**Background**

A rental firm hires out preparative chromatography equipment to chemistry laboratories. Its customers need a benchtop XYZ autosampler that draws queued samples from vials with a syringe injector and collects the fractions in tubes. Units change hands often, get knocked and splashed, and are run by people who didn't set them up.

**Goals**

- Hold two fraction racks, one for at least 60 tubes of 16 x 150 mm and one for at least 60 of 18 x 150 mm, and a sample rack for at least ten 28 mm vials up to 100 mm tall.
- Draw from within 5 mm of a vial's seat, at least 4 mL in one stroke.
- Carry 0.2 kg of probe, tubing and liquid, and place the probe within 1 mm sideways.
- Travel at 300 mm/s on each axis.
- Rinse the probe between samples in a wash well that can't overflow.
- Recognise which rack stands where.
- Stop when the probe strikes a capped vial.
- Let laboratory staff change racks, probe and sampling head without tools.

**Constraints**

- 200 units a year.
- Bench space 400 mm wide and 600 mm deep, leads included, with 800 mm of free height.
- Mass 14.1 kg, complete with racks, injector and power supply.
- Mains of 100 to 240 V; the machine runs on 24 V and takes at most 100 W.
- One USB lead to the host computer.
- The sample path stays tight at 18 bar.
- Indoor use, with splashes of water, methanol and acetonitrile.
- The maker is a small builder of laboratory instruments. It can't carry hard tooling for large pieces, and one fitter assembles each unit with hand tools.

**Design reasoning**

**What the glassware fixes**

I start with heights. A 150 mm tube on its seat has its rim 216 mm above the bench, and a vial's seat lies at 57. The raised probe must pass over the tubes and then reach almost to the vial's seat, so its tip travels from 221 down to 61: a 160 mm stroke, 5 mm clear above the rims and 4 mm off the seat. The arm's axis goes to 265, which leaves room under the sampling head for its lines.

In plan, 5 x 15 holes for the 16 mm tubes and 5 x 14 for the 18 mm ones fill two racks of 115 x 328. Twelve staggered vials fit in a rack 56 wide beside them. From the front vial to the wash well is 304 mm, and that is the whole Y travel. X travels 252.

**One arm, and little weight on it**

A bridge on two side rails would be stiffer. But the tray is 336 wide, and about 35 mm a side for a rail and its bearing makes 406, over the 400 allowed. So I take one arm that reaches forward from a head at the rear, and the racks lift out to the front beneath it. The sampling head has to stand at the rear for that, or the lifted tubes would meet the probe.

The price is a tipping moment. The probe stands up to 362 mm before the guides. The Z drive at its 14 N peak against an obstacle gives 14 x 0.362 = 5.1 N m. With a single guide shaft, only the lead nut, 91 above it, could resist, with 5.1 / 0.091 = 56 N across the screw. I therefore put in two 12 mm shafts, 68 apart. Each takes 5.1 / 0.068 = 75 N, against the 410 N rating of an LM12UU bushing. The nut floats in its collar, so that the screw only drives. The float costs lost motion: 0.1 mm along the screw, and about 0.17 from the flange's turn.

The payload's 0.71 N m puts 10 N on each shaft. With pinned ends that bends each by 0.03 mm and lowers the tip by about 0.35. The arm itself, a 25 mm square tube with a 2.5 wall in 6063, adds about 0.02 in bending. Its slot also lets it twist a little, since the probe hangs 29 mm to one side.

A Z motor on the sampling head would be simplest, but it weighs 0.36 kg: another 1.3 N m at full reach. It goes on the rear panel and turns a 70 mm drum that pushes a 1.6 mm PEEK cable through a sleeve to the probe's slider. I accept about 1 mm of lost motion in height for that, and an arch of sleeve over the machine.

**Drives**

X and Y use screws of 25.4 mm lead, at 75% efficiency. X's 0.5 N m motor gives 2π x 0.5 x 0.75 / 0.0254 = 93 N at standstill; I rate it at 55 and expect to need under 10. In line with its screw, that motor would make the head 328 + 48 + 19 for a coupling + 6 for walls = 401 wide before any clearance, so it sits behind the screw and drives it by a 1:1 toothed belt.

Y's 0.28 N m gives 52 N, rated 30. A sprung pad that takes up the block's play on the arm uses about 12 of it. A 634 bearing takes the thrust, and a slit coupling keeps it off the motor. Z gives 0.5 / 0.035 = 14 N at its drum, rated 8.5, to lift 2 N. When it pushes from the top of the stroke, I estimate that friction round the drum leaves 5.3 of the 8.5. The sleeve's lower end stands in a pivoted block. When the probe strikes something, the sleeve's reaction lifts the block out of an optical switch.

The Y motor's and two switches' leads run in a cable chain of 18 mm radius. The collecting valve's lead and the sampling head's liquid lines follow the sleeve.

**Liquid**

A 14.6 mm syringe bore with 30 mm of stroke draws 5.0 mL. At stall its screw gives about 300 N, or 300 / 167 mm² = 1.8 N/mm², about 18 bar, and the line fittings are rated for 34. A three-port rotary valve joins the syringe to the probe or to waste; its geared motor gives 0.5 N m where I estimate that the plug needs 0.14. The injector is a box, fitted complete, on four metal posts that pass clear through the plastic cover.

The wash pump has two channels on one rotor. The drain's 3 mm tube has 2.25 times the section of the feed's 2 mm one, so the well empties faster than it fills.

**Making 200 a year**

Base and riser are sand castings in A356: they take knocks, need only patterns, and carry their bosses and lugs with them. Metal would screen the rack tags from their antennas, so the deck has three windows shut by bonded PET panes. The chassis is folded from 2 mm 5052 sheet. End plates and X carriage are milled from 6061, with the two shaft bores made in one set-up, because the shafts must lie parallel. The cover is thermoformed and routed. Like the splash shield and the tag holder it is PP, since acetonitrile attacks ABS if it isn't wiped off. Tray, rack decks and sample rack are routed from PP too, which stands the solvents; in aluminium the sample rack would weigh 0.6 kg more. The rack handles are printed in PETG. Only the small wash well gets an injection mould. The pieces that slide on arm and mast are milled acetal. I buy motors, screws, bearings, pump, valves, syringe, switches, fittings and the mains supply.

**Putting together and taking apart**

The rear panel's parts go into the chassis first. The carriage is built up with its arm, screw and shafts, slid in from the right up to the left end plate, and shut in by the right one; the belt goes on last. Shield and cover pass over the arm. Four M5 screws pull the head down through the riser on to the base. Two jack screws, reached from below with the machine closed, level the arm. The sampling head pushes on from the front and is held by two thumbscrews; a third, on the drum, frees its cable. Two finger clamps hold the probe and its union.

**Check against the brief**

- Tubes and vials: met, 75, 70 and 12. The front vial and the wash well lie at the very ends of the Y travel, with nothing to spare.
- Depth in the vial: to be tested. The probe stops 4 mm from the seat, or 5 when the cable's lost motion of about 1 mm holds the probe back. If it proves more, the stroke must take up the 1 mm that the slider has left above the block.
- Draw: met, 5.0 mL.
- Payload: met, with the drop above.
- Within 1 mm sideways: missed if all the play falls one way. X's nut accounts for about 0.27, a rack in its seat for 0.5, and the probe in its slider and guide for about 0.5 at the bottom of the stroke: 1.3 together. Bearings, block and the arm's twist add to it. Seats and probe guide must be made closer, and the result measured.
- 300 mm/s: to be tested. X and Y must turn at 709 rpm, where a stepper has lost part of its torque.
- Rinse without overflow: missed if the drain line blocks. The drain outruns the feed, but nothing senses the well's level. A capacitive level switch on the cup must stop the pump; it has to be tried whether one can tell a full cup from the stem inside it, which stays full.
- Rack recognition: to be tested. The tags lie loose in bores of 8.3. A disc of 8 x 2 is 8.25 over its corners, so it can turn on edge when a rack is tipped over, and may then not be read. A foam plug over each tag must keep it flat.
- Stop on a capped vial: to be tested. I estimate that the block trips at 1.2 to 2.9 N, depending on how the arch leans on it.
- No tools: met for racks, probe and sampling head.
- One fitter with hand tools: missed for the clinch nuts and standoffs, which need a press, so the sheet pieces must be bought with them in place. Whether a bench vice will do for bearings, bushes and pins has to be tried.
- Bench space: met, 360 wide over the cover's screws and about 560 deep with leads and stop button.
- Free height: solid parts reach 523. With the head fully back I work out about 720 for the arch; to be tested, since the sleeve finds its own curve.
- Mass: missed. I estimate 15.3 kg against 14.1; the castings and the second shaft are where I spent it. Where the 1.2 comes off, and whatever the level switch, hood and bellows that I ask for will add, must be worked out, since the base's 4 mm walls are already near the least for sand casting.
- 24 V from any mains: met. 100 W: to be tested; the supply can give 120.
- One USB lead: met, through a hub in the base.
- 18 bar: the fittings hold it; the tubing, the valve's seat and the syringe are to be tested. With a 1.2 mm wall the syringe's glass would carry 1.8 x 15.8 / 2.4 = 12 N/mm² where 7 is usual, and could burst. Its wall is therefore 3, where 1.8 x 17.6 / 6 = 5.3 leaves room for a screw that loses less than I reckoned.
- Solvents: missed on the lamp, pump shoe, optical switches and supply case, whose polycarbonate acetonitrile attacks if it isn't wiped off, and on the plugs, whose PVC it attacks too. The PETG handles are to be tested; the PP pieces stand it. The supply needs a metal hood, earthed at a mains inlet of its own and tested for heat, before a cracked case bares the mains, and for the others resistant makes must be found.

Other weak spots are my own choices. The arm's slot in the cover is open, so fingers and splashes can get in, though the belt is closed off from it. Bellows beside the arm must close it, or a finger can be crushed at its end; how they fold into the 10 mm left there at the end of the travel has to be worked out. The model that follows doesn't have the closer seats and probe guide, the level switch, the tags' foam plugs, the hood with its inlet, the resistant bought parts, the bellows or the saving in mass; all of them hold up its release. The rocker switch that cuts the 24 V is at the rear, out of quick reach, so an emergency stop stands in the front of the base. Its contacts drop out a relay on the main board, which cuts every drive, the injector's too. X, Y and Z count steps from a home switch and have no encoders. With the power off, only friction and the motor's detent hold the probe up. A second relay on the main board, fed through the first, shorts the Z motor's windings when the power goes or the stop is pressed, so that the tip sinks slowly and doesn't drop on a hand; how fast it sinks is to be tested. The fraction nozzle stays 37 mm above the tube rims, so the liquid falls that far. If trials show drops going astray, the nozzle must be longer; it can reach down to the raised probe's 221.

design.py (build123d, millimetres) builds the pieces and their assembly, and ends with product, the parts list, where each made piece names the folder of its shop programs. Its other words: bodies: what moves as one, the first standing still; joins: how the copies of a body hold; joints: a tree, each at 0 in the pose drawn; stops: copies that meet at the end of a range; couples: gears, screws, belts and cables; cables: drawn only; order: each copy with the way it comes from, and how far; show: about six seconds of the product at work; yearly: how many are made in a year; spec: the ratings, loads, sizes and flows of such a product; drives: what moves each axis; tools: tool points with their payload; tolerances: datums, sizes and fits that matter, by piece. Part 1 of 5:

FILE: design.py
"""Benchtop XYZ autosampler with two fraction racks, a sample rack, a wash well and a syringe injector."""

from functools import cache
from math import asin, atan2, cos, degrees, hypot, radians, sin, tan

from build123d import *


UP, DOWN, RIGHT, LEFT, BACK, FRONT = (0, 0, 1), (0, 0, -1), (1, 0, 0), (-1, 0, 0), (0, 1, 0), (0, -1, 0)
SIDES = (-1, 1)
CUT = Mode.SUBTRACT
PITCH = {3: 0.5, 4: 0.7, 5: 0.8, 6: 1, 8: 1, 10: 1, 16: 1}  # ISO metric; M8 and above are fine
CLEAR, CLOSE = {3: 3.4, 4: 4.5, 5: 5.5}, {3: 3.2, 4: 4.2}
HEAD_ROOM = {3: 6, 4: 8, 5: 10}
CLINCH = {3: (4.2, 6.3, 1.5), 4: (5.4, 7.9, 2), 5: (6.4, 8.7, 2)}  # shank, body, height
STANDOFF_D = {3: 4.2, 4: 7.1}
DRILL_POINT = 0.3  # height of a 118 degree point over its diameter
LEAD_IN = 0.5
SLIP, LIGHT_PRESS, GLUE_GAP = 0.02, 0.01, 0.1  # fits, on the diameter

# M6 flat-bottom tube fittings, for the Z sleeve and the sample line
LINE_D, LINE_BORE = 3.2, 1.5
PORT_DEPTH, PORT_TAP = 8.5, 7
TUBE_KNOB, TUBE_THREAD, NUT_GAP = (8, 9), 6.5, 1  # the nut: its knob, its thread, and the gap under the knob once it is tight
FERRULE_D, FERRULE_L, FERRULE_CONE, FERRULE_BITE = 4.8, 5, (2.5, 0.2), 0.08  # cone: length, slope

# Base and riser
WIDTH, DEPTH = 356, 490
REAR_Y = DEPTH / 2
BASE_Z, DECK_Z, STEP_Z, HEAD_Z = 5, 33, 74, 130
CORNER_R, REAR_R, EDGE_R = 22, 10, 3
CAST_WALL, CAST_DRAFT, CAST_R = 4, 1, 3
PEDESTAL_Y, PEDESTAL_INSET, COVE_R = 125.5, 0.5, 2.5
RISER_INSET, RISER_WALL = 0.7, 5.5
BOLT_XS, BOLT_YS, LUG_W, CORNER_LUG = (122, 140), (139, 231), 13, (146, 155)  # front and rear
BOLTS = [(s * x, y) for s in SIDES for x, y in zip(BOLT_XS, BOLT_YS)]
RISER_DOWELS = [(s * 153, 137) for s in SIDES]
LEVEL_Y, LEVEL_THREAD, KEY_HOLE_D = 147, 12, 6
FEET = [(s * 156, y) for s in SIDES for y in (-220, 205)]
FOOT_D, FOOT_WEB, FOOT_BOSS_D, SMALL_BOSS_D = 18, 2, 10, 8
RIB_XS, RIB_T, RIB_H = (-41, 66), 3.5, 10
DOWEL_D, DOWEL_L, DOWEL_SEAT_D, TRAY_GROWTH = 4, 10, 3.98, 2
TRAY_DOWELS = [(155, -190), (155, 80)]
GASKET_AT, GASKET_D = (-60, 205), 20
BOTTOM_T, BOTTOM_INSET = 1.5, 5
STOP_X, STOP_Z, STOP_D, STOP_PLATE, STOP_HEAD, STOP_TAIL, STOP_NUT = -60, 16.25, 16, (40, 21, 1), (22, 20), 28, (18.5, 3)  # emergency stop
PORT_X, PORT_TOP_Z = (-130, -40), 31  # the hub's socket panel
NOTCH_X, NOTCH_Z, NOTCH_CHAMFER = (PORT_X[0] - 1, PORT_X[1] + 1), PORT_TOP_Z + 1, 1.5  # round it in the base
HUB_AT, HUB_SIZE, HUB_Z = (-85, 211.5), (90, 60), 11
HUB_HOLES = [(x, y) for x in (-41, 41) for y in (-26, 10)]
HUB_SOCKETS = [(-27, 14, 12.5), (0, 17, 9), (25, 17, 9)]  # USB B, A, A: place, window width and height
HUB_LINKS = {"head": (25, -12), "antenna 1": (-22, -24), "antenna 2": (-5, -24), "antenna 3": (12, -24)}
BOARD_T, BOARD_R = 1.6, 2
ANTENNA_SIZE, ANTENNA_WINDOW, ANTENNA_Z, ANTENNA_THREAD = (60, 36), (30, 26, 7), 22, 7.5
PANE_T, PANE_SEAT, PANE_LAP, PANE_PLAY = 1.5, 1.6, 4, 0.2
ANTENNA_HOLES, ANTENNA_SOCKET, ANTENNA_COIL = [(s * 26, 0) for s in SIDES], (0, -16), (3, 7)

# Tray and racks
TRAY_X, TRAY_Y, TRAY_T, TRAY_FLOOR = (-168, 168), (-237, 123), 12, 4
TRAY_R, TRAY_EDGE_R, SEAT_PLAY, SEAT_R = 20, 5, 0.5, 4.2
SEAT_LEAD, FOOT_LEAD = 2.5, 1  # a rack set down 4 off its place slides home
TRAY_Z, SEAT_Z = DECK_Z + TRAY_T, DECK_Z + TRAY_FLOOR
RACK_W, RACK_L, RACK_H, RACK_R = 115, 328, 113, 3
RACK_XS, RACK_Y = (-100, 17), -54
RACK_DECK_T, RACK_END_T, RACK_REBATE, RACK_EDGE_R = 15, 12, 1, 2
RACK_FOOT_W, RACK_FOOT_H, GUSSET, GUSSET_T = 109, 17, 10, 4
RACK_END_Z = RACK_FOOT_H + RACK_DECK_T - RACK_REBATE
RACK_END_H = RACK_H - RACK_DECK_T + RACK_REBATE - RACK_END_Z
RACK_END_Y = (RACK_L - RACK_END_T) / 2
TIE_X, TIE_D, TIE_SINK = 48.5, CLOSE[4], 7
TUBES = {16: (20.5, 20.3, 15), 18: (21.5, 21.5, 14)}  # tube: column pitch, row pitch, rows
TUBE_COLUMNS, TUBE_SHIFT, TUBE_PLAY, TUBE_SEAT = 5, 1, 0.5, 4
HANDLE_W, HANDLE_OUT, HANDLE_DROP, HANDLE_T, HANDLE_RIB = 86, 17, 10, 3, 1.8
TAG_D, TAG_T, TAG_SINK, TAG_PLAY, TAG_FLOOR = 8, 2, 1, 0.3, 2
SAMPLE_AT, SAMPLE_SIZE = (113, -72), (56, 302, 47)
VIAL_D, VIAL_DEPTH, VIAL_PITCH, VIAL_STAGGER, VIALS = 28.5, 27, 24, 10.5, 12
SAMPLE_WALL, SAMPLE_HOLLOW, SAMPLE_TAG_Y = 4, 17, 120
SAMPLE_KEY_D, SAMPLE_NOTCH = 12, (24, 9)
TAG_BAR, TAG_BAR_PITCH, TAG_BAR_ANGLE, TAG_BAR_SINK = (54, 14, 16), 40, -45, 8
TAGS = [*[(x, RACK_Y + RACK_END_Y) for x in RACK_XS], (SAMPLE_AT[0], SAMPLE_AT[1] + SAMPLE_TAG_Y)]
ANTENNAS = [(x + ANTENNA_COIL[0], y + ANTENNA_COIL[1]) for x, y in TAGS]  # the boards lie turned half round, each with its coil under a tag

# Wash well
WELL_X, WELL_Y, WELL_TOP_Z = 120, 100, 200
HOLDER_X, HOLDER_W, HOLDER_H, HOLDER_SOCKET = (-41, 20), 28, 25, 18
SOLVENT_X, SOLVENT_D, SOLVENT_SOCKET, TOWER_W, TOWER_H = -28, 18.4, 45, 26, 48  # takes an 18 x 150 tube
HOLDER_SCREW_XS, HOLDER_SINK, VENT_D = (-13, 14), 4, 3
STEM_D, STEM_BORE, STEM_Z, STEM_FLOOR_Z = 15, 10.4, (TRAY_Z + HOLDER_H - HOLDER_SOCKET, 192), 92
LEG_X, LEG_D, LEG_BORE, LEG_Z, LEG_FLOOR_Z = 15, 12, 8, 98, 101
WELL_WALL, WELL_DRAFT, WELL_WEB, FOOT_CORE_D = 2, 0.6, 2.5, 8.4
SPIGOT_STEP, STEM_PLAY, O_RING, O_RING_Z, O_RING_GROOVE = 1, 0.2, (11.5, 1.5), 6, (11.8, 2)  # squeezed by 20%
CUP_H, CUP_RS, CUP_FLOOR = 32, (12, 7), 3
SUPPLY_Z, DRAIN_Z, WELL_PORT, WELL_BOSS_D, WELL_BOSS_XS = 98, 105, 5, 9, (-8.5, 22.5)
WASH_TUBES, BARB_BORE, BARB_L, BARB_THREAD, ELBOW_OUT = ((2, 4), (3, 5)), 2.5, 8, 3.5, 6  # feed and drain: bore, outside
TUNNELS, TUNNEL_D = [(WELL_X + WELL_BOSS_XS[0] - ELBOW_OUT, SUPPLY_Z), (165, DRAIN_Z)], 8

# Cover
COVER_Y, TOP_Z, COVER_HALF, COVER_T, COVER_R, COVER_DRAFT = 125, 346.6, 179.3, 3, 22, 1.5
COVER_GAP, SLOT_L, SLOT_H, SLOT_R = 0.5, 300, 29, 4
COVER_SIZED = 75  # so far in from its rear edge the wall is routed to size from inside
LAMP_Z, LAMP_ANGLE, LAMP_D, LAMP_L, LAMP_BARB = 289, 26, 6, 7, 0.35
POST_Y, POST_ZS, POST_X = 210, (160, 275), 175

# Chassis and end plates
CHASSIS_T, CHASSIS_X, CHASSIS_TOP_Z, CHASSIS_FRONT_Y = 2, (-168.5, 160.5), 333, 130
PANEL_HALF, PANEL_Z, LIP_H, LIP_NOTCH, FLOOR_NOSE = 175.5, (137, 322), 16, 7, 14
PANEL_Y, FLOOR_Z = REAR_Y - CHASSIS_T, HEAD_Z + CHASSIS_T
PLATE_T, LEFT_PLATE_X, RIGHT_PLATE_X = 6, -162, 154  # inner faces
PLATE_Y, PLATE_Z = (140, PANEL_Y), (FLOOR_Z, CHASSIS_TOP_Z - CHASSIS_T)
PLATE_MID_XS = (LEFT_PLATE_X - PLATE_T / 2, RIGHT_PLATE_X + PLATE_T / 2)
LEVELLERS = [(x, LEVEL_Y) for x in PLATE_MID_XS]
FLOOR_SCREW_YS, ROOF_SCREW_YS, PLATE_SCREW_ZS = (165, 230), (152, 185), (160, 296)
LIP_GAP, ROOF_RELIEF = 0.5, (196, 1)  # the plates sit on the floor and against the rear panel; the roof springs to them
PLATE_WINDOW, LAMP_LEAD_AT = ((195, 232), (180, 255)), (217, 235)  # left plate; the right one guards the belt, and passes only the lamp's plug
SHIELD_T, SHIELD_Z, SHIELD_SLOT_X = 1.5, (140, 316), (-146, 151)
MAIN_AT, MAIN_SIZE, MAIN_STANDOFF = (-85, 184), (140, 84), 8
MAIN_HOLES = [(x, z) for x in (-65, 0, 65) for z in (-37, 37)]
MAIN_SOCKETS = {"supply": (-53, 34), "output 1": (-34, 35), "output 2": (-24, 35), "diverter": (-14, 35), "usb": (11, 35), "serial 1": (22, 35), "serial 2": (32, 35),
                "crash switch": (42, 35), "lamp": (52, 35), "z switch": (64, 24), "x motor": (64, 9), "z motor": (64, -7), "pump": (64, -22),
                "y motor": (-13, -35), "x switch": (-26, -35), "y switch": (-39, -35), "hub": (25, -35), "stop": (38, -35)}
SOCKET_H, BEND_R, LOOP_R = 7, 11, 15  # the bends of the leads and of the probe line's loop
ARCH_RISES = (85, 300)  # the sleeve over the mast and over the guide block: 745 long, of which the far corner needs 660
SOCKET_Z, SWITCH_X, JACK_XS, USB_X, SERIAL_XS = 305, -140, (-112, -92, -72, -22), -47, (35, 75)  # supply (barrel), two outputs (4 poles), valve (3 poles)
SWITCH_CUT, USB_CUT, SERIAL_CUT, SERIAL_PITCH, JACK_D = (19.2, 12.9), (14.2, 13.2), (20, 11), 25, 8
USB_DEPTH, SERIAL_DEPTH, JACK_POST_L, PLUG_LEAD, ROUND_NOSE, ROUND_RING = 16, 8, 5, (14, 6.5), 8, 5
LEAD_HOLES, LEAD_HOLE_D, LEAD_LIP = [(64.5, 202), (-20, 256)], 12, 1  # the Z and crash switches' plugs pass these grommets
VENTS, VENT_SIZE = [(x, 255) for x in range(-150, -50, 8)], (24, 3)
CHAIN_R, CHAIN_D, CHAIN_END, CHAIN_MOUTH, CHAIN_GAP = 18, 10, (16, 14, 2, 8), 6, 2  # end link: length, width, foot, screw pitch
SHELF_X, SHELF_Y, SHELF_T = (-45, 130), (154, 175, 193), 1.5
SHELF_SCREWS = [(x, 161) for x in (-30, 115)]

# Motors and switches
NEMA17, NEMA14 = (42.3, 31), (35.2, 26)  # frame, hole square
PILOT_D, PILOT_H, MOTOR_SHAFT_D, MOTOR_SHAFT_L, SHAFT_FLAT, MOTOR_THREAD = 22, 2, 5, 20, 0.5, 5
LONG_MOTOR, SHORT_MOTOR = 48, 34
GEARBOX, VALVE_MOTOR, ENCODER = (32, 26), 28, (28, 10)  # the valve's drive: diameters and lengths
MOTOR_SOCKET = (14, 5, 8)
SENSOR_SIZE, SENSOR_EAR, SENSOR_PITCH, SENSOR_SLOT, SENSOR_BODY = (24.5, 6.3, 10.8), 3.5, 19, 3.1, 11.9  # the beam lies 2.5 under its top
SENSOR_STANDOFF = 6
FLAG_W, FLAG_T, FLAG_H, FLAG_REACH = 8, 1, 13, 7.5
VANE_D, VANE_L = 2, 14

# X axis
ARM_X, ARM_Z, X_TRAVEL = -87, 265, (-127, 125)
X_AXIS_Y, X_SCREW_Z, X_SHAFT_Z, X_SHAFT_D, SHAFT_SEAT = 158, 309, 218, 12, 2
LOWER_SHAFT_Z = 150  # a second shaft, with one ball bushing, keeps the arm's tipping moment off the screw
X_SHAFT_ZS = (X_SHAFT_Z, LOWER_SHAFT_Z)
X_SCREW_D, X_LEAD, X_JOURNAL_D, X_COLLAR_D, X_COLLAR_L = 12.7, 25.4, 8, 10, 4
X_BEARING, X_BEARING_RELIEF, SHIM_T = (8, 16, 5, 10.6), 13, 0.5  # 688: bore, outside, width, inner ring
RACE_W, RACE_DEPTH, BALL_PLAY = 1, 0.25, 0.03
X_CLIP, X_CLIP_END = (6, 12, 0.7), 1.5  # DIN 6799: groove, outside, thickness
BUSH_12, BUSH_8 = (12, 21, 30), (8, 10, 15)  # LM12UU, wrapped bush 0815
BELT_SPAN, BELT_W, BELT_T, BELT_ADJUST, PULLEY_TEETH, BELT_PITCH = 50, 6, 1.2, (-3, 1), 30, 2  # GT2
PULLEY_D, PULLEY_HUB, PULLEY_L, PULLEY_FLANGE_D = 18.6, (16, 4.5), 12, 22
PULLEY_X, X_MOTOR_Y = RIGHT_PLATE_X + PLATE_T + 0.5, X_AXIS_Y + BELT_SPAN
CARRIAGE_Y, CARRIAGE_T = 142, 34
CARRIAGE_XS, CARRIAGE_ZS, NUT_TOWER_X = (-34, -22, 18, 28), (-61, -31, 24, 60), -2
CARRIAGE_LEG = (31, 30, 13)  # down to the lower shaft: width, thickness, and its end under the shaft's axis
AXIS_DY, SCREW_DZ, SHAFT_DZ, LOWER_SHAFT_DZ = X_AXIS_Y - CARRIAGE_Y, X_SCREW_Z - ARM_Z, X_SHAFT_Z - ARM_Z, LOWER_SHAFT_Z - ARM_Z
BUSH_XS = (CARRIAGE_XS[0] + 0.5, CARRIAGE_XS[3] - 0.5 - BUSH_12[2])
X_NUT, X_NUT_FLANGE, COLLAR_SIZE, COLLAR_PITCH, COLLAR_BORE = (19, 25), (24, 20, 4, 5), (30, 7), 23, 15
X_NUT_WAY_D, X_NUT_PLAY = 20.5, (1.2, 0.3, 0.1)  # the nut floats; its flange's play front to rear, across its flats, and along the screw
X_SENSOR_X, Y_SENSOR_X, LEAD_GROOVE = -27, 20, (3.2, 4.5)
CHAIN_END_X, CHAIN_DZ, CHAIN_LIFT = -13, -34, CHAIN_END[2] + CHAIN_D / 2
CHAIN_Y, SHELF_Z = CARRIAGE_Y + CARRIAGE_T + CHAIN_GAP + CHAIN_END[1] / 2, ARM_Z + CHAIN_DZ - 2 * CHAIN_R - CHAIN_LIFT

# Y axis
ARM_W, ARM_WALL, ARM_R, ARM_TIP_Y, ARM_SEAT = 25, 2.5, 3, -229, 24
TUBE_ROOM = 0.4  # for the tolerance of the extruded arm
END_CAP_T, END_CAP_R, END_CAP_SPIGOT, END_CAP_SCREW = 3, 1.5, 12, 4
ARM_Y = (ARM_TIP_Y + END_CAP_T, CARRIAGE_Y + ARM_SEAT)
ARM_SLOT_W, ARM_SLOT_END = 8, 13
PROBE_Y, Y_TRAVEL = -31, (-204, 100)
Y_SCREW_D, Y_LEAD, Y_BEARING = 6.35, 25.4, (4, 9, 4, 5.6)  # 684
Y_THRUST_BEARING, Y_THRUST_Y, Y_LOCK_NUT = (4, 16, 5, 8.4), 136, (4, 7, 2.2)  # 634, whose journal lies under the screw's root, and a thin nut ISO 4035
Y_CIRCLIP, CIRCLIP_GROOVE_W, CIRCLIP_LUG = (16.8, 1, 2), 1.1, (3.8, 1.7)  # DIN 472 for a 16 bore: groove, thickness, width; lug and its hole
HOUSING_D, HOUSING_PLAY, HOUSING_BORE, HOUSING_NOSE = 19, 0.05, 13.5, 2.5
HOUSING_FLANGE, HOUSING_SINK = (40, 4.5, 5), 4  # flange: side, thickness, corner
Y_MOTOR_Y = CARRIAGE_Y + CARRIAGE_T - HOUSING_SINK + HOUSING_FLANGE[1]
COUPLING_D, COUPLING_L, COUPLING_Y, COUPLING_SCREWS = 12, 18.5, CARRIAGE_Y + 3, (2.5, 16)
COUPLING_BORES, COUPLING_HUB, COUPLING_SLITS = (3, MOTOR_SHAFT_D), 6, (0.5, 1.3, 2.5)  # slits: width, pitch, bridge
NUT_D, NUT_FLANGE_T = 10, 4  # both small lead nuts
Y_NUT_L, Y_NUT_FLANGE, Y_NUT_HOLES = 15, 19, [(s * 6.5, s * 6.5) for s in SIDES]
RUNNER_Y, RUNNER_PLAY, RUNNER_BORE, THUMB_YS = (-9, 27), 0.2, 7.5, (-4, 7)
BLOCK_HALF, BLOCK_Y, BLOCK_Z, BLOCK_PLAY, BLOCK_FLOOR, SLIDE_FILM = 17, (-11, 23), (-20, 18), 0.15, 3, 0.02
GIB_SIZE, GIB_GROOVE, GIB_PEG, GIB_PEG_YS = (22, 30, 3.5), (7, 2), (4, 6.2), (-3, 15)
GIB_RAMP, GIB_RAMP_ANGLE, GIB_RISE, GIB_CLIP = 1.5, 30, 0.5, (3.2, 7, 0.6)  # the clips are DIN 6799
BOSS_X, BOSS_Y, GUIDE_LUG = 37, 2.5, (10, 5)  # lug: height, nose
THUMB_HEAD, THUMB_L = (9, 6), 15
BRACKET_T, BRACKET_X = 1.5, (-34, 10)
VALVE_X, VALVE_Y, VALVE_SIZE, VALVE_SCREW_YS, VALVE_PORT_ZS = -24, (-4, 7, 22), (20, 22), (11, 18), (11, 17)
NOZZLE_Y, NOZZLE_D, NOZZLE_L, NOZZLE_THREAD, NOZZLE_RELIEF, NOZZLE_BORE = 1.5, 8, 29, 9, 1.5, 2
VALVE_PORT_DEPTH, VALVE_BARB = 7, (2.4, 4)

# Z axis
MAST_X, MAST_Y, MAST_W, MAST_R, MAST_L, MAST_SEAT = 29, 12, 10, 2.2, 224, 18
MAST_CHANNEL, MAST_SLIT, MAST_SCREW_Y, MAST_SCREW_END = (4.2, 3.6), 1.2, -2.3, 6
MAST_BLANK = (10.4, 3.2)  # as extruded: across, corner; its four faces are skimmed
COLLAR_W, COLLAR_TOP = 15, 31  # the block's collar round the mast is the slider's lower stop
MAST_Z = ARM_Z + COLLAR_TOP - MAST_SEAT
CAP_HALF, CAP_Y, CAP_H, CAP_SEAT, CAP_SCALLOP_R = 8.5, (-8, 9), 23, 12, 5
CAP_Z = MAST_Z + MAST_L - CAP_SEAT
SLIDER_Y, SLIDER_H, SLIDER_GAP, SLIDER_PLAY, CLAMP_ZS = (-21, 8.5), 31, 2, 0.1, (12, 26)
SLIDER_LUG_Y, SLIDER_LUG_Z = -24, 20
SLIDER_Z, Z_STROKE = CAP_Z - SLIDER_GAP - SLIDER_H, 160
CLAMP_D, CLAMP_THREAD, CLAMP_RELIEF, CLAMP_KNOBS = 10, 10, 1.2, (7, 12)
UNION_D, UNION_L, UNION_Z = 9, 18.5, SLIDER_Z + SLIDER_H + NUT_GAP
PROBE_D, PROBE_WALL, PROBE_Z = 2, 0.3, (221, UNION_Z + PORT_DEPTH)
CABLE_D, CABLE_Y = 1.6, 2.3
ANCHOR_D, ANCHOR_PLAY, ANCHOR_L, ANCHOR_Z, ANCHOR_EYE, ANCHOR_NECK = 3.6, 0.05, 7.7, 24, 1.6, (0.8, 3, 4.7)  # neck: thickness, from, to
ROTOR_AT, CABLE_R, ROTOR_D, ROTOR_T, ROTOR_HUB = (35, 190), 35, 71, 9, (12, 13)
HUB_FLANGE, HUB_SET_Z, HUB_SCREWS = (26, 2), 4, [(s * 9.5, 0) for s in SIDES] + [(0, s * 9.5) for s in SIDES]
ROTOR_Y, ROTOR_GROOVE_W, ROTOR_GROOVE_Z, ROTOR_CLAMP_R, CABLE_SQUEEZE = REAR_Y + 2.5, 2, 19, 29.6, 0.2
ROTOR_TOP, GROOVE_Y = ROTOR_HUB[1] + ROTOR_T, ROTOR_Y + ROTOR_GROOVE_Z
CLAMP_SEAT_Z = ROTOR_GROOVE_Z - ROTOR_GROOVE_W / 2 + CABLE_D - CABLE_SQUEEZE
Z_SENSOR_R, VANE_TIP_Y = 26, 253.5
STATOR_SIZE, STATOR_BORE, STATOR_RELIEF, STATOR_SINK, STATOR_CHANNEL = (100, 88, 25), 73, (80, 12), 4.5, (3.5, 5.5)
LINER_SIZE, LINER_R, LINER_BORE, LINER_PLAY, LINER_SINK = (78, 8), 8.5, 72, 0.1, 2  # its bore lies 0.2 over the wound cable
LINER_HOLES = [(s * 32, -s * 32) for s in SIDES]
STATOR_HOLES = [(x, z) for x in (-44, 44) for z in (-36, 36)]
GUIDE_X, GUIDE_SIZE, GUIDE_GAP, GUIDE_SLEEVE_X, GUIDE_VANE_X = (-72, 16), (18, 13), 2, -50, -66  # about its pivot
PIVOT_AT = (ROTOR_AT[0] - CABLE_R - GUIDE_SLEEVE_X, ROTOR_AT[1] + STATOR_SIZE[1] / 2 + GUIDE_GAP + GUIDE_SIZE[0] / 2)
PIVOT_L, PIVOT_PLAY, CABLE_CLAMP, GUIDE_RELIEF, GUIDE_HEEL = 16, 0.1, (6, 12, 8), (57, 2), 8
PIVOT_SCREW = (5, 16, 7, 9, 4)  # shoulder and its length, thread length, head and its height
GUIDE_Y = PANEL_Y + PIVOT_L

# Wash pump and supply
PUMP_AT, PUMP_HEAD, PUMP_MOTOR, PUMP_PITCH, PUMP_EAR = (120, 190), (50, 21), (36, 42), 62, 3
PUMP_PORTS = [[(x, y) for x in (-14, 14)] for y in (8, 16)]  # the feed's channel, the drain's
BRICK_SIZE, BRICK_X, BRICK_Z, BRICK_PLAY = (138, 24.5, 68.5), -18, 76, 0.5
CRADLE_T, CRADLE_TOP, CRADLE_LIP, CRADLE_TAB, CRADLE_TAIL, KEEPER_Z = 1.5, 160, 18, (18, 25), 10, 10  # tab: width, height

# Injector, about the middle of its face's lower edge
INJECTOR_AT = (-74, 150, 355)
CASE_W, CASE_D, CASE_H, CASE_T = 48, 118, 127, 2
INNER_HALF, FACE_T = CASE_W / 2 - CASE_T, 6
SOLE_HALF, SOLE_NOSE, SOLE_T = 31, 10, 7
SOLE_GRIP, FACE_SINK = 4.5, 2
RAIL_W, RAIL_H, RAIL_Y, CASE_SCREW_YS, CASE_SCREW_Z = 8, 9, (12, 98), (25, 90), 116
MOUNT_HOLES, MOUNT_WAY_D = [(s * x, y) for s in SIDES for x, y in ((22, -4), (27.5, 76))], 10
MOUNT_L, FACE_SCREW_X = INJECTOR_AT[2] - SOLE_T - CHASSIS_TOP_Z, 15
BACK_T, BACK_FLANGE, BACK_SCREWS = 2, 19, [(s * 12, 105) for s in SIDES]
DRIVER_Z, DRIVER_SIZE, DRIVER_STANDOFF = 57, (40, 86), 6
DRIVER_HOLES = [(x, z) for x in (-16, 16) for z in (-39, 39)]
DRIVER_SOCKETS = {"supply": (-7, 38), "usb": (4, 38), "syringe motor": (-8, 28), "valve motor": (9, 28), "switch": (0, -38), "encoder": (9, -10.5)}
INJECTOR_JACK, INJECTOR_USB = (-11, 112), (10, 112)
VALVE_Z, VALVE_D, VALVE_L, VALVE_PLUG_D, VALVE_SCREW_X, PORT_ANGLE = 107, 28, 22, 10, 14.5, 20
VALVE_FLANGE, VALVE_FLAT_R, VALVE_STUB, VALVE_KNOB_H = (35, 5), 13, (8, 10), 6
VALVE_SPIGOT, VALVE_LINER, VALVE_THREAD, STUB_THREAD_D = 3.5, (19, 20), 4.5, 5
PLUG_COLLAR, PLUG_PLAY = (14, 2), 0.05  # the play is that of its collar and of its socket on the motor's shaft
VALVE_TURN, PLUG_GROOVE_DEPTH, PLUG_GROOVE_LAP = 60, 1.2, 10  # the plug's turn to each side; its groove runs on past a port's middle by the lap, in degrees
SYRINGE_Y, SYRINGE_D, SYRINGE_BORE, SYRINGE_Z, STROKE = -13, 20.6, 14.6, (45, 85), 30  # 5 mL
SYRINGE_COLLAR, SYRINGE_NECK_D = (22.6, -2, 4), 8  # collar: diameter, and its ends about the barrel's rim
PLUNGER_D, PLUNGER_TIP, PLUNGER_THREAD, PLUNGER_SCREW = 13, 6, 10, (16, 10, 3)  # thumbscrew: length, head and its height
FACE_SLOT = (11, 3, 45)
LEDGE_Z, LEDGE_T, LEDGE_GROOVE, LEDGE_SCREW_XS = 48, 6, 1.5, (10, 4)
STRUT_HALF, STRUT_Y, STRUT_HEAD_Y, STRUT_HEAD_Z, STRUT_SCREW_X = 13, (84, 92), 53, (71, 77), 8
ROD_Y, ROD_D, ROD_SEAT, LIFT_Y, LIFT_LEAD, LIFT_SENSOR_Y = 60, 8, 4, 28, 2, 77
LIFT_HALF, LIFT_BODY_Y, LIFT_Z, LIFT_ARM, LIFT_ARM_Z = 9, (8, 71), (30.5, 47.5), (5, -19), (35, 43)
LIFT_SLEEVE_Y, LIFT_SLEEVE_L, LIFT_ROOM = 52, 40, 1  # a bush in each end of the sleeve
LIFT_NUT_FLANGE, LIFT_NUT_HOLES, LIFT_NUT_SINK = (26, 14), [(0, s * 9) for s in SIDES], 6
LIFT_VANE_Z, LIFT_VANE_SEAT = 40, 4


def at(point, way=UP, across=None):
    """A place whose z points along way."""
    return Location(Plane(origin=point, z_dir=way, x_dir=across))


def mid(pair):
    return (pair[0] + pair[1]) / 2


def about(size, centre=0):
    return (centre - size / 2, centre + size / 2)


def square(size, centre=(0, 0)):
    return [(u, v) for u in about(size, centre[0]) for v in about(size, centre[1])]


def span(u, v, r=0, mode=Mode.ADD):
    """In a sketch: a rectangle between two pairs of limits."""
    with Locations((mid(u), mid(v))):
        RectangleRounded(u[1] - u[0], v[1] - v[0], r, mode=mode) if r else Rectangle(u[1] - u[0], v[1] - v[0], mode=mode)


def block(x, y, z, mode=Mode.ADD):
    with Locations((x[0], y[0], z[0])):
        Box(x[1] - x[0], y[1] - y[0], z[1] - z[0], align=Align.MIN, mode=mode)


def pins(points, way, d, length):
    """Round bosses that stand on a face and point along way."""
    with Locations(*[at(p, way) for p in points]):
        Cylinder(d / 2, length, align=(Align.CENTER, Align.CENTER, Align.MIN))


def holes(points, way, d, depth, lead=0, point=False):
    """Holes into a face that looks along way, with a lead-in chamfer and the drill's point if asked."""
    rim = [(0, 0), *([(d / 2 + lead, 0), (d / 2, -lead)] if lead else [(d / 2, 0)]), (d / 2, -depth), (0, -depth - DRILL_POINT * d * point)]
    drill = Solid.revolve(Face(Wire.make_polygon([(r, 0, z) for r, z in rim])), 360, Axis.Z)
    with Locations(*[at(p, way) for p in points]):
        add(drill, mode=CUT)


def tapped(points, way, size, depth):
    """Blind threads, drilled two pitches deeper than they are tapped."""
    holes(points, way, size, depth)
    holes(points, way, size - PITCH[size], depth + 2 * PITCH[size], point=True)


def counterbored(points, way, size, depth, sink):
    holes(points, way, CLEAR[size], depth)
    holes(points, way, HEAD_ROOM[size], sink)


def tube_port(mouth, way, bore, depth):
    """An M6 flat-bottom port, on whose floor the ferrule is squeezed, and the passage behind it."""
    for d, length in ((6, PORT_TAP), (6 - PITCH[6], PORT_DEPTH), (bore, depth)):
        holes([mouth], way, d, length)


def turned(profile):
    """A solid of revolution about z from (radius, z) corners."""
    with BuildSketch(Plane.XZ) as section:
        Polygon(*profile, align=None)
    revolve(section.sketch, Axis.Z)


def folded(line, t, x):
    """Sheet of thickness t along a middle line of (y, z) corners, bent to an inner radius of t, between two x."""
    with BuildSketch(Plane.YZ.offset(x[0])) as section:
        with BuildLine():
            FilletPolyline(*line, radius=1.5 * t)
        trace(line_width=t)
    extrude(section.sketch, x[1] - x[0], dir=RIGHT)


def corners(sketch, *points):
    return [sketch.vertices().sort_by_distance(p)[0] for p in points]


def sensor_holes(centre, along):
    return [Vector(centre) + Vector(along) * s * SENSOR_PITCH / 2 for s in SIDES]


def rear_face(points, origin=(0, 0), y=REAR_Y):
    return [(origin[0] + x, y, origin[1] + z) for x, z in points]


def level(points, z, origin=(0, 0)):
    return [(origin[0] + x, origin[1] + y, z) for x, y in points]


# ---------------------------------------------------------------- base, riser, tray


def footprint(front_y, inset, z):
    with BuildSketch(Plane.XY.offset(z)) as plan:
        span(about(WIDTH - 2 * inset), (front_y + inset, REAR_Y - inset))
        fillet(plan.vertices().group_by(Axis.Y)[0], CORNER_R - inset)
        fillet(plan.vertices().group_by(Axis.Y)[-1], REAR_R - inset)
    return plan.sketch


def tier(front_y, inset, top_z, edge_r):
    """One drafted tier of the base, or the room inside it."""
    with BuildPart() as part:
        extrude(footprint(front_y, inset, BASE_Z), top_z - BASE_Z, taper=CAST_DRAFT)
        if edge_r:
            fillet(part.edges().group_by(Axis.Z)[-1], edge_r)
    return part.part


def hanging_section(width, height):
    """Half of a rib or boss that hangs from a ceiling at y = 0, with its draft and its root fillet."""
    root = width / 2 + height * tan(radians(CAST_DRAFT))
    with BuildSketch() as section:
        Polygon((0, -height), (width / 2, -height), (root, 0), (root + CAST_R + 1, 0), (root + CAST_R + 1, 1), (0, 1), align=None)
        fillet(corners(section, (root, 0)), CAST_R)
    return section.sketch


def hanging_boss(d, height):
    with BuildPart() as boss:
        revolve(Plane.XZ * hanging_section(d, height), Axis.Z)
    return boss.part


def hanging_rib(length):
    with BuildPart() as rib:
        extrude(Plane.XZ * hanging_section(RIB_T, RIB_H), length, dir=BACK)
        mirror(about=Plane.YZ)
    return rib.part


@cache
def base_outside():
    pedestal = tier(PEDESTAL_Y, PEDESTAL_INSET, STEP_Z, 0)
    with BuildPart() as outside:
        block(about(2 * WIDTH), (0, DEPTH), (BASE_Z, DECK_Z))
        add(pedestal)
        fillet(outside.faces().filter_by(Plane.XY).sort_by(Axis.Z)[-2].inner_wires()[0].edges(), COVE_R)
        add(tier(-REAR_Y, EDGE_R + PEDESTAL_INSET, STEP_Z, 0), mode=Mode.INTERSECT)  # the cove runs out before the deck's rounded edge
        add([tier(-REAR_Y, 0, DECK_Z, EDGE_R), pedestal])
    return outside.part


ANTENNA_SCREWS = [(x + dx, y + dy) for x, y in ANTENNAS for dx, dy in ANTENNA_HOLES]
CEILING_Z, STEP_CEILING_Z = DECK_Z - CAST_WALL, STEP_Z - CAST_WALL - PEDESTAL_INSET
STOP_WAY = (0, -cos(radians(CAST_DRAFT)), sin(radians(CAST_DRAFT)))  # square to the base's drafted front
STOP = at((STOP_X, (STOP_Z - BASE_Z) * tan(radians(CAST_DRAFT)) - REAR_Y, STOP_Z), STOP_WAY, RIGHT)


@cache
def base_casting():
    with BuildPart() as base:
        add(base_outside())
        add(tier(-REAR_Y, CAST_WALL, CEILING_Z, EDGE_R), mode=CUT)
        add(tier(PEDESTAL_Y, PEDESTAL_INSET + CAST_WALL, STEP_CEILING_Z, EDGE_R), mode=CUT)
        with Locations(*[(x, CAST_WALL / 2 - REAR_Y, CEILING_Z) for x in RIB_XS]):  # ribs and bosses under the deck
            add(hanging_rib(REAR_Y + PEDESTAL_Y + CAST_WALL / 2))
        for x, y in FEET:
            ceiling_z = CEILING_Z if y < PEDESTAL_Y else STEP_CEILING_Z
            add(Pos(x, y, ceiling_z) * hanging_boss(FOOT_BOSS_D, ceiling_z - BASE_Z - BOTTOM_T))
        with Locations(*level(ANTENNA_SCREWS + TRAY_DOWELS, CEILING_Z)):
            add(hanging_boss(SMALL_BOSS_D, CEILING_Z - ANTENNA_Z))
    return base.part


def antenna_window(lap):
    """In a sketch: the window's outline, grown by lap."""
    length, width, r = ANTENNA_WINDOW
    RectangleRounded(length + 2 * lap, width + 2 * lap, r + lap)


def socket_notch():
    """The notch for the hub's sockets in plan; its cheeks are chamfered where the fingers go in with a plug."""
    section = [(0, REAR_Y - 2 * CAST_WALL), (0, REAR_Y - NOTCH_CHAMFER), (2 * NOTCH_CHAMFER, REAR_Y + NOTCH_CHAMFER)]
    return [(NOTCH_X[1] + flare, y) for flare, y in section] + [(NOTCH_X[0] - flare, y) for flare, y in reversed(section)]


def make_base():
    with BuildPart() as base:
        add(base_casting())
        for lap, depth in ((0, CAST_WALL), (PANE_LAP, PANE_SEAT)):  # the antennas' windows, each with a rebate for its pane
            with BuildSketch(Plane.XY.offset(DECK_Z)):
                with Locations(*TAGS):
                    antenna_window(lap)
            extrude(amount=-depth, mode=CUT)
        with BuildSketch(Plane.XY.offset(BASE_Z)):
            Polygon(*socket_notch(), align=None)
        extrude(amount=NOTCH_Z - BASE_Z, mode=CUT)
        holes(level(BOLTS, STEP_Z), UP, CLEAR[5], STEP_Z - STEP_CEILING_Z + 1)
        holes(level(RISER_DOWELS, STEP_Z), UP, DOWEL_SEAT_D, STEP_Z - STEP_CEILING_Z + 1)
        holes(level(LEVELLERS, STEP_Z), UP, KEY_HOLE_D, STEP_Z - STEP_CEILING_Z + 1)
        holes(level([GASKET_AT], STEP_Z), UP, GASKET_D, STEP_Z - STEP_CEILING_Z + 1)
        holes(level(TRAY_DOWELS, DECK_Z), UP, DOWEL_SEAT_D, DECK_Z - ANTENNA_Z)
        tapped(level(ANTENNA_SCREWS, ANTENNA_Z), DOWN, 3, ANTENNA_THREAD)  # blind, so that the deck stays shut
        tapped(level(FEET, BASE_Z + BOTTOM_T), DOWN, 4, 10)
        holes([(STOP * Pos(0, 0, 1)).position], STOP_WAY, STOP_D + 0.2, 1 + 2 * CAST_WALL)
    return base.part


def make_antenna_pane():
    """Bonded into its rebate with sealant all round, it keeps spills out of the base and lets the antenna's field through."""
    with BuildPart() as pane:
        with BuildSketch():
            antenna_window(PANE_LAP - PANE_PLAY)
        extrude(amount=PANE_T)
    return pane.part


@cache
def riser_casting():
    with BuildPart() as riser:
        extrude(footprint(PEDESTAL_Y, RISER_INSET, HEAD_Z), STEP_Z - HEAD_Z, taper=CAST_DRAFT)
        with BuildSketch(Plane.XY.offset(HEAD_Z)) as room:  # with lugs for the bolts and levelling screws
            span(about(WIDTH - 2 * (RISER_INSET + RISER_WALL)), (PEDESTAL_Y + RISER_INSET + RISER_WALL, REAR_Y - RISER_INSET - RISER_WALL))
            fillet(room.vertices().group_by(Axis.Y)[0], CORNER_R - RISER_INSET - RISER_WALL)
            fillet(room.vertices().group_by(Axis.Y)[-1], REAR_R - RISER_WALL)
            for x, y in BOLTS:
                wall_y = PEDESTAL_Y if y == BOLT_YS[0] else REAR_Y
                with Locations((x, wall_y)):
                    SlotCenterToCenter(2 * abs(y - wall_y), LUG_W, rotation=90, mode=CUT)
            with Locations(*[(s * WIDTH / 2, PEDESTAL_Y) for s in SIDES]):
                RectangleRounded(WIDTH - 2 * CORNER_LUG[0], 2 * (CORNER_LUG[1] - PEDESTAL_Y), LUG_W / 2, mode=CUT)
            roots = [(x + s * LUG_W / 2, y - 7 if y == BOLT_YS[0] else y + 7) for x, y in BOLTS for s in SIDES]
            roots += [(s * x, y) for s in SIDES for x, y in ((CORNER_LUG[0], PEDESTAL_Y), (WIDTH / 2, CORNER_LUG[1]))]
            fillet(corners(room, *roots), EDGE_R)
        extrude(amount=STEP_Z - HEAD_Z, taper=-CAST_DRAFT, mode=CUT)
    return riser.part


def make_riser():
    with BuildPart() as riser:
        add(riser_casting())
        holes(level(BOLTS, HEAD_Z), UP, CLEAR[5], HEAD_Z - STEP_Z)
        holes(level(RISER_DOWELS, STEP_Z), DOWN, DOWEL_D + 0.1, DOWEL_L - 2, LEAD_IN, point=True)
        holes(level(LEVELLERS, HEAD_Z), UP, 5, HEAD_Z - STEP_Z)  # a jack under each end plate, turned from under the machine; 0.5 lifts the arm's tip by 2
        holes(level(LEVELLERS, STEP_Z), DOWN, KEY_HOLE_D, HEAD_Z - STEP_Z - LEVEL_THREAD, point=True)
        holes([(x, REAR_Y, z) for x, z in TUNNELS], BACK, TUNNEL_D + GLUE_GAP, REAR_Y - PEDESTAL_Y)  # the wash tubes' way
    return riser.part


def make_bottom_plate():
    with BuildPart() as plate:
        extrude(footprint(-REAR_Y, BOTTOM_INSET, BASE_Z), BOTTOM_T)
        panel_y = REAR_Y - 0.5 - BOTTOM_T / 2
        folded([(REAR_Y - 2 * BOTTOM_INSET, BASE_Z + BOTTOM_T / 2), (panel_y, BASE_Z + BOTTOM_T / 2), (panel_y, PORT_TOP_Z)], BOTTOM_T, PORT_X)
        holes(level(FEET, BASE_Z), DOWN, CLEAR[4], BOTTOM_T)
        holes(level(LEVELLERS, BASE_Z), DOWN, KEY_HOLE_D, BOTTOM_T)
        holes(level(HUB_HOLES, BASE_Z, HUB_AT), DOWN, STANDOFF_D[3], BOTTOM_T)
        for x, w, h in HUB_SOCKETS:
            block(about(w, HUB_AT[0] + x), about(2 * BOTTOM_T, panel_y), (HUB_Z + 1, HUB_Z + 1 + h), CUT)
    return plate.part


def make_tray():
    with BuildPart() as tray:
        with BuildSketch():
            span(TRAY_X, TRAY_Y, TRAY_R)
        extrude(amount=TRAY_T)
        fillet(tray.edges().group_by(Axis.Z)[-1], TRAY_EDGE_R)
        with BuildSketch(Plane.XY.offset(TRAY_FLOOR)) as seats:  # a seat for each rack, which also catches spills
            with Locations(*[(x, RACK_Y) for x in RACK_XS]):
                RectangleRounded(RACK_FOOT_W + 2 * SEAT_PLAY, RACK_L + 2 * SEAT_PLAY, SEAT_R)
            with Locations(SAMPLE_AT):
                RectangleRounded(SAMPLE_SIZE[0] + 2 * SEAT_PLAY, SAMPLE_SIZE[1] + 2 * SEAT_PLAY, SEAT_R)
            key_x, key_y = SAMPLE_AT[0], SAMPLE_AT[1] + SAMPLE_SIZE[1] / 2 + SEAT_PLAY
            with Locations((key_x, key_y)):  # the sample rack seats only with its notch over this key
                Circle(SAMPLE_KEY_D / 2, mode=CUT)
            fillet(corners(seats, *[(x, key_y, 0) for x in about(SAMPLE_KEY_D, key_x)]), SEAT_R)
        extrude(amount=TRAY_T, mode=CUT)
        chamfer([edge for rim in tray.faces().sort_by(Axis.Z)[-1].inner_wires() for edge in rim.edges()], SEAT_LEAD)
        holes(level(TRAY_DOWELS[1:], 0), DOWN, DOWEL_D + 0.2, DOWEL_L / 2 + 1, LEAD_IN, point=True)
        with BuildSketch():  # the front dowel's slot lets the tray grow with heat
            with Locations(TRAY_DOWELS[0]):
                SlotCenterToCenter(TRAY_GROWTH, DOWEL_D + 0.2, rotation=90)
        extrude(amount=DOWEL_L / 2 + 1, mode=CUT)
        counterbored([(WELL_X + x, WELL_Y, 0) for x in HOLDER_SCREW_XS], DOWN, 4, TRAY_T, HOLDER_SINK)
    return tray.part


# ---------------------------------------------------------------- racks


def tube_places(tube):
    across, along, rows = TUBES[tube]
    return [((i - (TUBE_COLUMNS - 1) / 2) * across, (j - (rows - 1) / 2) * along + TUBE_SHIFT) for i in range(TUBE_COLUMNS) for j in range(rows)]

TIES = [(x * TIE_X, y * RACK_END_Y) for x in SIDES for y in SIDES]


def rack_deck(rebate_z):
    """A deck's blank, with a rebate for each end wall."""
    with BuildPart() as deck:
        with BuildSketch():
            RectangleRounded(RACK_W, RACK_L, RACK_R)
        extrude(amount=RACK_DECK_T)
        for s in SIDES:
            block(about(RACK_W), about(RACK_END_T, s * RACK_END_Y), (rebate_z, rebate_z + RACK_REBATE), CUT)
    return deck.part


def top_deck(tube):
    with BuildPart() as deck:
        add(rack_deck(0))
        fillet(deck.edges().group_by(Axis.Z)[-1], RACK_EDGE_R)
        holes(level(tube_places(tube), RACK_DECK_T), UP, tube + TUBE_PLAY, RACK_DECK_T)
        tapped(level(TIES, RACK_REBATE), DOWN, 4, 9.5)
    return deck.part


def lower_deck(tube):
    with BuildPart() as deck:
        add(rack_deck(RACK_DECK_T - RACK_REBATE))
        holes(level(tube_places(tube), RACK_DECK_T), UP, tube - TUBE_SEAT, RACK_DECK_T)  # the tubes' round ends sit in these
        holes(level(TIES, 0), DOWN, TIE_D, RACK_DECK_T)
    return deck.part


def make_top_deck_16():
    return top_deck(16)


def make_top_deck_18():
    return top_deck(18)


def make_lower_deck_16():
    return lower_deck(16)


def make_lower_deck_18():
    return lower_deck(18)


def make_rack_end():
    with BuildPart() as end:
        with BuildSketch() as plan:
            Rectangle(RACK_W, RACK_END_T)
            fillet(plan.vertices().group_by(Axis.Y)[0], RACK_R)
        extrude(amount=RACK_END_H)
        with BuildSketch(Plane.YZ.offset(RACK_W / 2)):  # gussets in the corners of the side windows
            for z, way in ((RACK_REBATE, 1), (RACK_END_H - RACK_REBATE, -1)):
                Polygon(*[(RACK_END_T / 2, z), (RACK_END_T / 2 + GUSSET, z), (RACK_END_T / 2 + GUSSET, z + way), (RACK_END_T / 2, z + way * (GUSSET + 1))][::way], align=None)
        mirror(extrude(amount=GUSSET_T, dir=LEFT), Plane.YZ)
        block(about(HANDLE_W + 0.4), about(RACK_END_T), (RACK_END_H - HANDLE_T, RACK_END_H), CUT)  # the handle's seat
        holes([(s * TIE_X, 0, 0) for s in SIDES], DOWN, TIE_D, RACK_END_H)
    return end.part


def make_rack_foot():
    with BuildPart() as foot:
        with BuildSketch():
            RectangleRounded(RACK_FOOT_W, RACK_END_T, SEAT_R)
        extrude(amount=RACK_FOOT_H)
        chamfer(foot.edges().group_by(Axis.Z)[0], FOOT_LEAD)
        for d, depth in ((TIE_D, RACK_FOOT_H), (HEAD_ROOM[4], TIE_SINK)):
            holes([(s * TIE_X, 0, 0) for s in SIDES], DOWN, d, depth)
        holes([(0, 0, RACK_FOOT_H)], UP, TAG_D + TAG_PLAY, RACK_FOOT_H - TAG_FLOOR)  # the deck shuts the tag in
    return foot.part


HANDLE_HOOK_Y = RACK_END_T + 0.2
HANDLE_SECTION = [(HANDLE_HOOK_Y + HANDLE_RIB, -RACK_REBATE - 0.2), (RACK_END_T - 1, -RACK_REBATE - 0.2), (RACK_END_T - 2, 0), (-HANDLE_OUT / 2, 0),
                  (-HANDLE_OUT, -HANDLE_DROP + HANDLE_T / 2), (-HANDLE_OUT, -HANDLE_DROP - HANDLE_T / 2),
                  (-HANDLE_OUT + 1, -HANDLE_DROP - HANDLE_T / 2), (-HANDLE_OUT / 2 + 1, -HANDLE_T), (-HANDLE_T, -HANDLE_T), (-HANDLE_T, -2 * HANDLE_T), (-0.2, -2 * HANDLE_T),
                  (-0.2, -HANDLE_T), (HANDLE_HOOK_Y, -HANDLE_T), (HANDLE_HOOK_Y, -2 * HANDLE_T), (HANDLE_HOOK_Y + HANDLE_RIB, -2 * HANDLE_T)]


def make_rack_handle():
    """A drooping pull whose two ribs straddle the end wall."""
    with BuildPart() as handle:
        with BuildSketch(Plane.YZ):
            Polygon(*HANDLE_SECTION, align=None)
        extrude(amount=HANDLE_W / 2, both=True)
    return handle.part


VIAL_PLACES = [(VIAL_STAGGER * (1 if k % 2 else -1), (k - (VIALS - 1) / 2) * VIAL_PITCH) for k in range(VIALS)]
TAG_BAR_AT = Pos(0, SAMPLE_TAG_Y, SAMPLE_HOLLOW - TAG_BAR[2]) * Rot(0, 0, TAG_BAR_ANGLE)  # its screws go into the rack between the vials
TAG_BAR_HOLES = [(x, 0) for x in about(TAG_BAR_PITCH)]


def make_sample_rack():
    width, length, height = SAMPLE_SIZE
    with BuildPart() as rack:
        with BuildSketch():
            RectangleRounded(width, length, SEAT_R)
        extrude(amount=height)
        chamfer(rack.edges().group_by(Axis.Z)[0], FOOT_LEAD)
        holes(level(VIAL_PLACES, height), UP, VIAL_D, VIAL_DEPTH, LEAD_IN)
        with BuildSketch():  # hollow underneath
            RectangleRounded(width - 2 * SAMPLE_WALL, length - 2 * SAMPLE_WALL, 7)
        extrude(amount=SAMPLE_HOLLOW, mode=CUT)
        block(about(SAMPLE_NOTCH[0]), about(2 * SAMPLE_WALL, length / 2), (0, SAMPLE_NOTCH[1]), CUT)  # for the tray's key
        tapped([(TAG_BAR_AT * Pos(p)).position for p in level(TAG_BAR_HOLES, TAG_BAR[2])], DOWN, 4, 9.5)
    return rack.part


def make_tag_holder():
    """Holds the sample rack's tag just over the tray, as high as the other racks' tags."""
    length, width, height = TAG_BAR
    with BuildPart() as holder:
        with BuildSketch():
            RectangleRounded(length, width, 6)
        extrude(amount=height)
        counterbored(level(TAG_BAR_HOLES, 0), DOWN, 4, height, TAG_BAR_SINK)
        holes([(0, 0, height)], UP, TAG_D + TAG_PLAY, height - TAG_SINK)  # the rack shuts the tag in
    return holder.part


# ---------------------------------------------------------------- wash well


def make_well_holder():
    with BuildPart() as holder:
        for x, height in ((HOLDER_X, HOLDER_H), (about(TOWER_W, SOLVENT_X), TOWER_H)):
            with BuildSketch():
                span(x, about(HOLDER_W), 6)
            extrude(amount=height)
        holes([(0, 0, HOLDER_H)], UP, STEM_D - SPIGOT_STEP + STEM_PLAY, HOLDER_SOCKET, LEAD_IN)
        holes([(0, HOLDER_W / 2, HOLDER_H - HOLDER_SOCKET + VENT_D / 2 + LEAD_IN)], BACK, VENT_D, HOLDER_W / 2)  # lets the air out from under the well's ring
        holes([(SOLVENT_X, 0, TOWER_H)], UP, SOLVENT_D, SOLVENT_SOCKET, LEAD_IN)
        tapped([(x, 0, 0) for x in HOLDER_SCREW_XS], DOWN, 4, 9.5)
    return holder.part


def cup_outline(inset, z):
    big, small = CUP_RS[0] - inset, CUP_RS[1] - inset
    lean = asin((big - small) / LEG_X)
    with BuildSketch(Plane.XY.offset(z)) as plan:
        Circle(big)
        with Locations((LEG_X, 0)):
            Circle(small)
        Polygon(*[(x + r * sin(lean), s * r * cos(lean)) for x, r, s in ((0, big, -1), (LEG_X, small, -1), (LEG_X, small, 1), (0, big, 1))], align=None)
    return plan.sketch


CUP_Z = WELL_TOP_Z - CUP_H


def drafted(d, start, end):
    """The radius at the end of a core that is d across at its start."""
    return d / 2 - abs(end - start) * tan(radians(WELL_DRAFT))


@cache
def well_outside():
    r, groove_r, foot_z = (STEM_D - SPIGOT_STEP) / 2, O_RING_GROOVE[0] / 2, STEM_Z[0]
    (low, high), neck_z = about(O_RING_GROOVE[1], foot_z + O_RING_Z), foot_z + HOLDER_SOCKET + LEAD_IN
    with BuildPart() as leg:
        turned([(0, LEG_Z), (LEG_D / 2 - 1, LEG_Z + 0.3), (LEG_D / 2, LEG_Z + 1.3), (LEG_D / 2, CUP_Z + 1), (0, CUP_Z + 1)])
    with BuildPart() as outside:
        extrude(cup_outline(0, CUP_Z), CUP_H)
        block((0, LEG_X), about(WELL_WEB), (LEG_Z + 2, CUP_Z + 1))
        for s in SIDES:  # the cup's underside is drafted from the parting
            with Locations(at((0, 0, CUP_Z), (0, -s * sin(radians(1.5)), cos(radians(1.5))), RIGHT)):
                with Locations((0, s * (WELL_WEB / 2 + CUP_RS[0] / 2), 0)):
                    Box(4 * LEG_X, CUP_RS[0], 2, align=(Align.CENTER, Align.CENTER, Align.MAX), mode=CUT)
        turned([(0, foot_z), (r - LEAD_IN, foot_z), (r, foot_z + LEAD_IN), (r, low - 0.1), (groove_r, low), (groove_r, high), (r, high + 0.1), (r, neck_z),
                (STEM_D / 2, neck_z + LEAD_IN), (STEM_D / 2, CUP_Z + 1), (0, CUP_Z + 1)])
        add(Pos(LEG_X, 0, 0) * leg.part)
        pins([(0, 0, SUPPLY_Z)], LEFT, WELL_BOSS_D, -WELL_BOSS_XS[0])
        pins([(LEG_X, 0, DRAIN_Z)], RIGHT, WELL_BOSS_D, WELL_BOSS_XS[1] - LEG_X)
    return outside.part


@cache
def well_moulding():
    floor_z, top_z, core_z = CUP_Z + CUP_FLOOR, STEM_Z[1], STEM_FLOOR_Z - CUP_FLOOR
    with BuildPart() as well:
        add(well_outside())
        extrude(cup_outline(WELL_WALL, WELL_TOP_Z), floor_z - WELL_TOP_Z, taper=WELL_DRAFT, mode=CUT)
        turned([(0, floor_z), (STEM_D / 2, floor_z), (drafted(STEM_D, floor_z, top_z), top_z), (0, top_z)])
        for x, d, start, end in ((0, STEM_BORE, top_z, STEM_FLOOR_Z), (LEG_X, LEG_BORE, floor_z, LEG_FLOOR_Z), (0, FOOT_CORE_D, STEM_Z[0], core_z)):
            with Locations(at((x, 0, start), UP if end > start else DOWN)):
                Cone(d / 2, drafted(d, start, end), abs(end - start), align=(Align.CENTER, Align.CENTER, Align.MIN), mode=CUT)
    return well.part


def make_wash_well():
    """Solvent rises in the stem, spills over its rim into the cup, and leaves by the drain leg."""
    with BuildPart() as well:
        add(well_moulding())
        holes([(WELL_BOSS_XS[0], 0, SUPPLY_Z)], LEFT, WELL_PORT, -WELL_BOSS_XS[0])
        holes([(WELL_BOSS_XS[1], 0, DRAIN_Z)], RIGHT, WELL_PORT, WELL_BOSS_XS[1] - LEG_X)
    return well.part


# ---------------------------------------------------------------- cover


def cover_half(y, inset=0):
    return COVER_HALF - inset - (REAR_Y - y) * tan(radians(COVER_DRAFT))


def cover_top(y, inset=0):
    return TOP_Z - inset - (REAR_Y - y) * tan(radians(COVER_DRAFT))


COVER_UP = (0, -sin(radians(COVER_DRAFT)), cos(radians(COVER_DRAFT)))


def cover_body(inset, bottom_z, rear_y):
    """The cover's outside, or with an inset the room in it."""
    front_y = COVER_Y + inset
    with BuildPart() as body:
        with BuildSketch(Plane.XY.offset(bottom_z)):
            Polygon(*[(s * cover_half(y, inset), y) for s, y in ((-1, front_y), (1, front_y), (1, rear_y), (-1, rear_y))], align=None)
        extrude(amount=TOP_Z + COVER_T - bottom_z)
        split(bisect_by=Plane((0, REAR_Y, TOP_Z - inset), z_dir=COVER_UP), keep=Keep.BOTTOM)
        fillet([e for e in body.edges() if e.center().Y < rear_y - 1 and e.center().Z > bottom_z + 1], COVER_R - inset)
    return body.part


LAMP_WAY = (sin(radians(LAMP_ANGLE)), -cos(radians(LAMP_ANGLE)), 0)
LAMP_AT = Vector(cover_half(COVER_Y + COVER_R) - COVER_R, COVER_Y + COVER_R, LAMP_Z) + Vector(LAMP_WAY) * COVER_R
COVER_SCREW_X = cover_half(POST_Y + 2.5)
COVER_MOUNTS = level(MOUNT_HOLES, TOP_Z, INJECTOR_AT)


def make_cover():
    with BuildPart() as cover:
        add(cover_body(0, HEAD_Z + COVER_GAP, REAR_Y))
        add(cover_body(COVER_T, HEAD_Z - 5, REAR_Y + 5), mode=CUT)
        with BuildSketch(Plane.XZ.offset(-COVER_Y)):
            span(about(SLOT_L), about(SLOT_H, ARM_Z), SLOT_R)
        extrude(amount=-COVER_T, mode=CUT)
        holes([LAMP_AT], LAMP_WAY, LAMP_D, 2 * COVER_T)
        holes(COVER_MOUNTS, UP, MOUNT_WAY_D, 3 * COVER_T)  # the injector's posts pass clear of the plastic
        for s in SIDES:
            holes([(s * COVER_HALF, POST_Y, z) for z in POST_ZS], (s, 0, 0), CLEAR[3], 2 * COVER_T)
    return cover.part


# ---------------------------------------------------------------- arm and Z unit: origin on the arm's axis


def make_arm():
    length = ARM_Y[1] - ARM_Y[0]
    with BuildPart() as arm:
        with BuildSketch(Plane.XZ):
            RectangleRounded(ARM_W, ARM_W, ARM_R)
            RectangleRounded(ARM_W - 2 * ARM_WALL, ARM_W - 2 * ARM_WALL, ARM_R - ARM_WALL, mode=CUT)
        extrude(amount=-length)
        with BuildSketch(Plane.XY.offset(ARM_W / 2)):
            with Locations((0, ARM_SLOT_END + length / 2)):
                SlotCenterToCenter(length, ARM_SLOT_W, rotation=90)
        extrude(amount=-ARM_WALL, mode=CUT)
        holes([(0, END_CAP_SCREW, -ARM_W / 2)], DOWN, CLEAR[3], ARM_WALL)
    return arm.part


def make_end_cap():
    spigot = ARM_W - 2 * (ARM_WALL + BLOCK_PLAY)
    with BuildPart() as cap:
        with BuildSketch(Plane.XZ):
            RectangleRounded(ARM_W, ARM_W, ARM_R)
        extrude(amount=END_CAP_T)
        fillet(cap.edges().group_by(Axis.Y)[0], END_CAP_R)
        with BuildSketch(Plane.XZ):
            RectangleRounded(spigot, spigot, 2)
        extrude(amount=-END_CAP_SPIGOT)
        holes([(0, END_CAP_SPIGOT, 0)], BACK, Y_BEARING[1] + SLIP, Y_BEARING[2] + SHIM_T, LEAD_IN)  # 684 bearing on a wave washer
        tapped([(0, END_CAP_SCREW, -spigot / 2)], DOWN, 3, 8.5)
    return cap.part
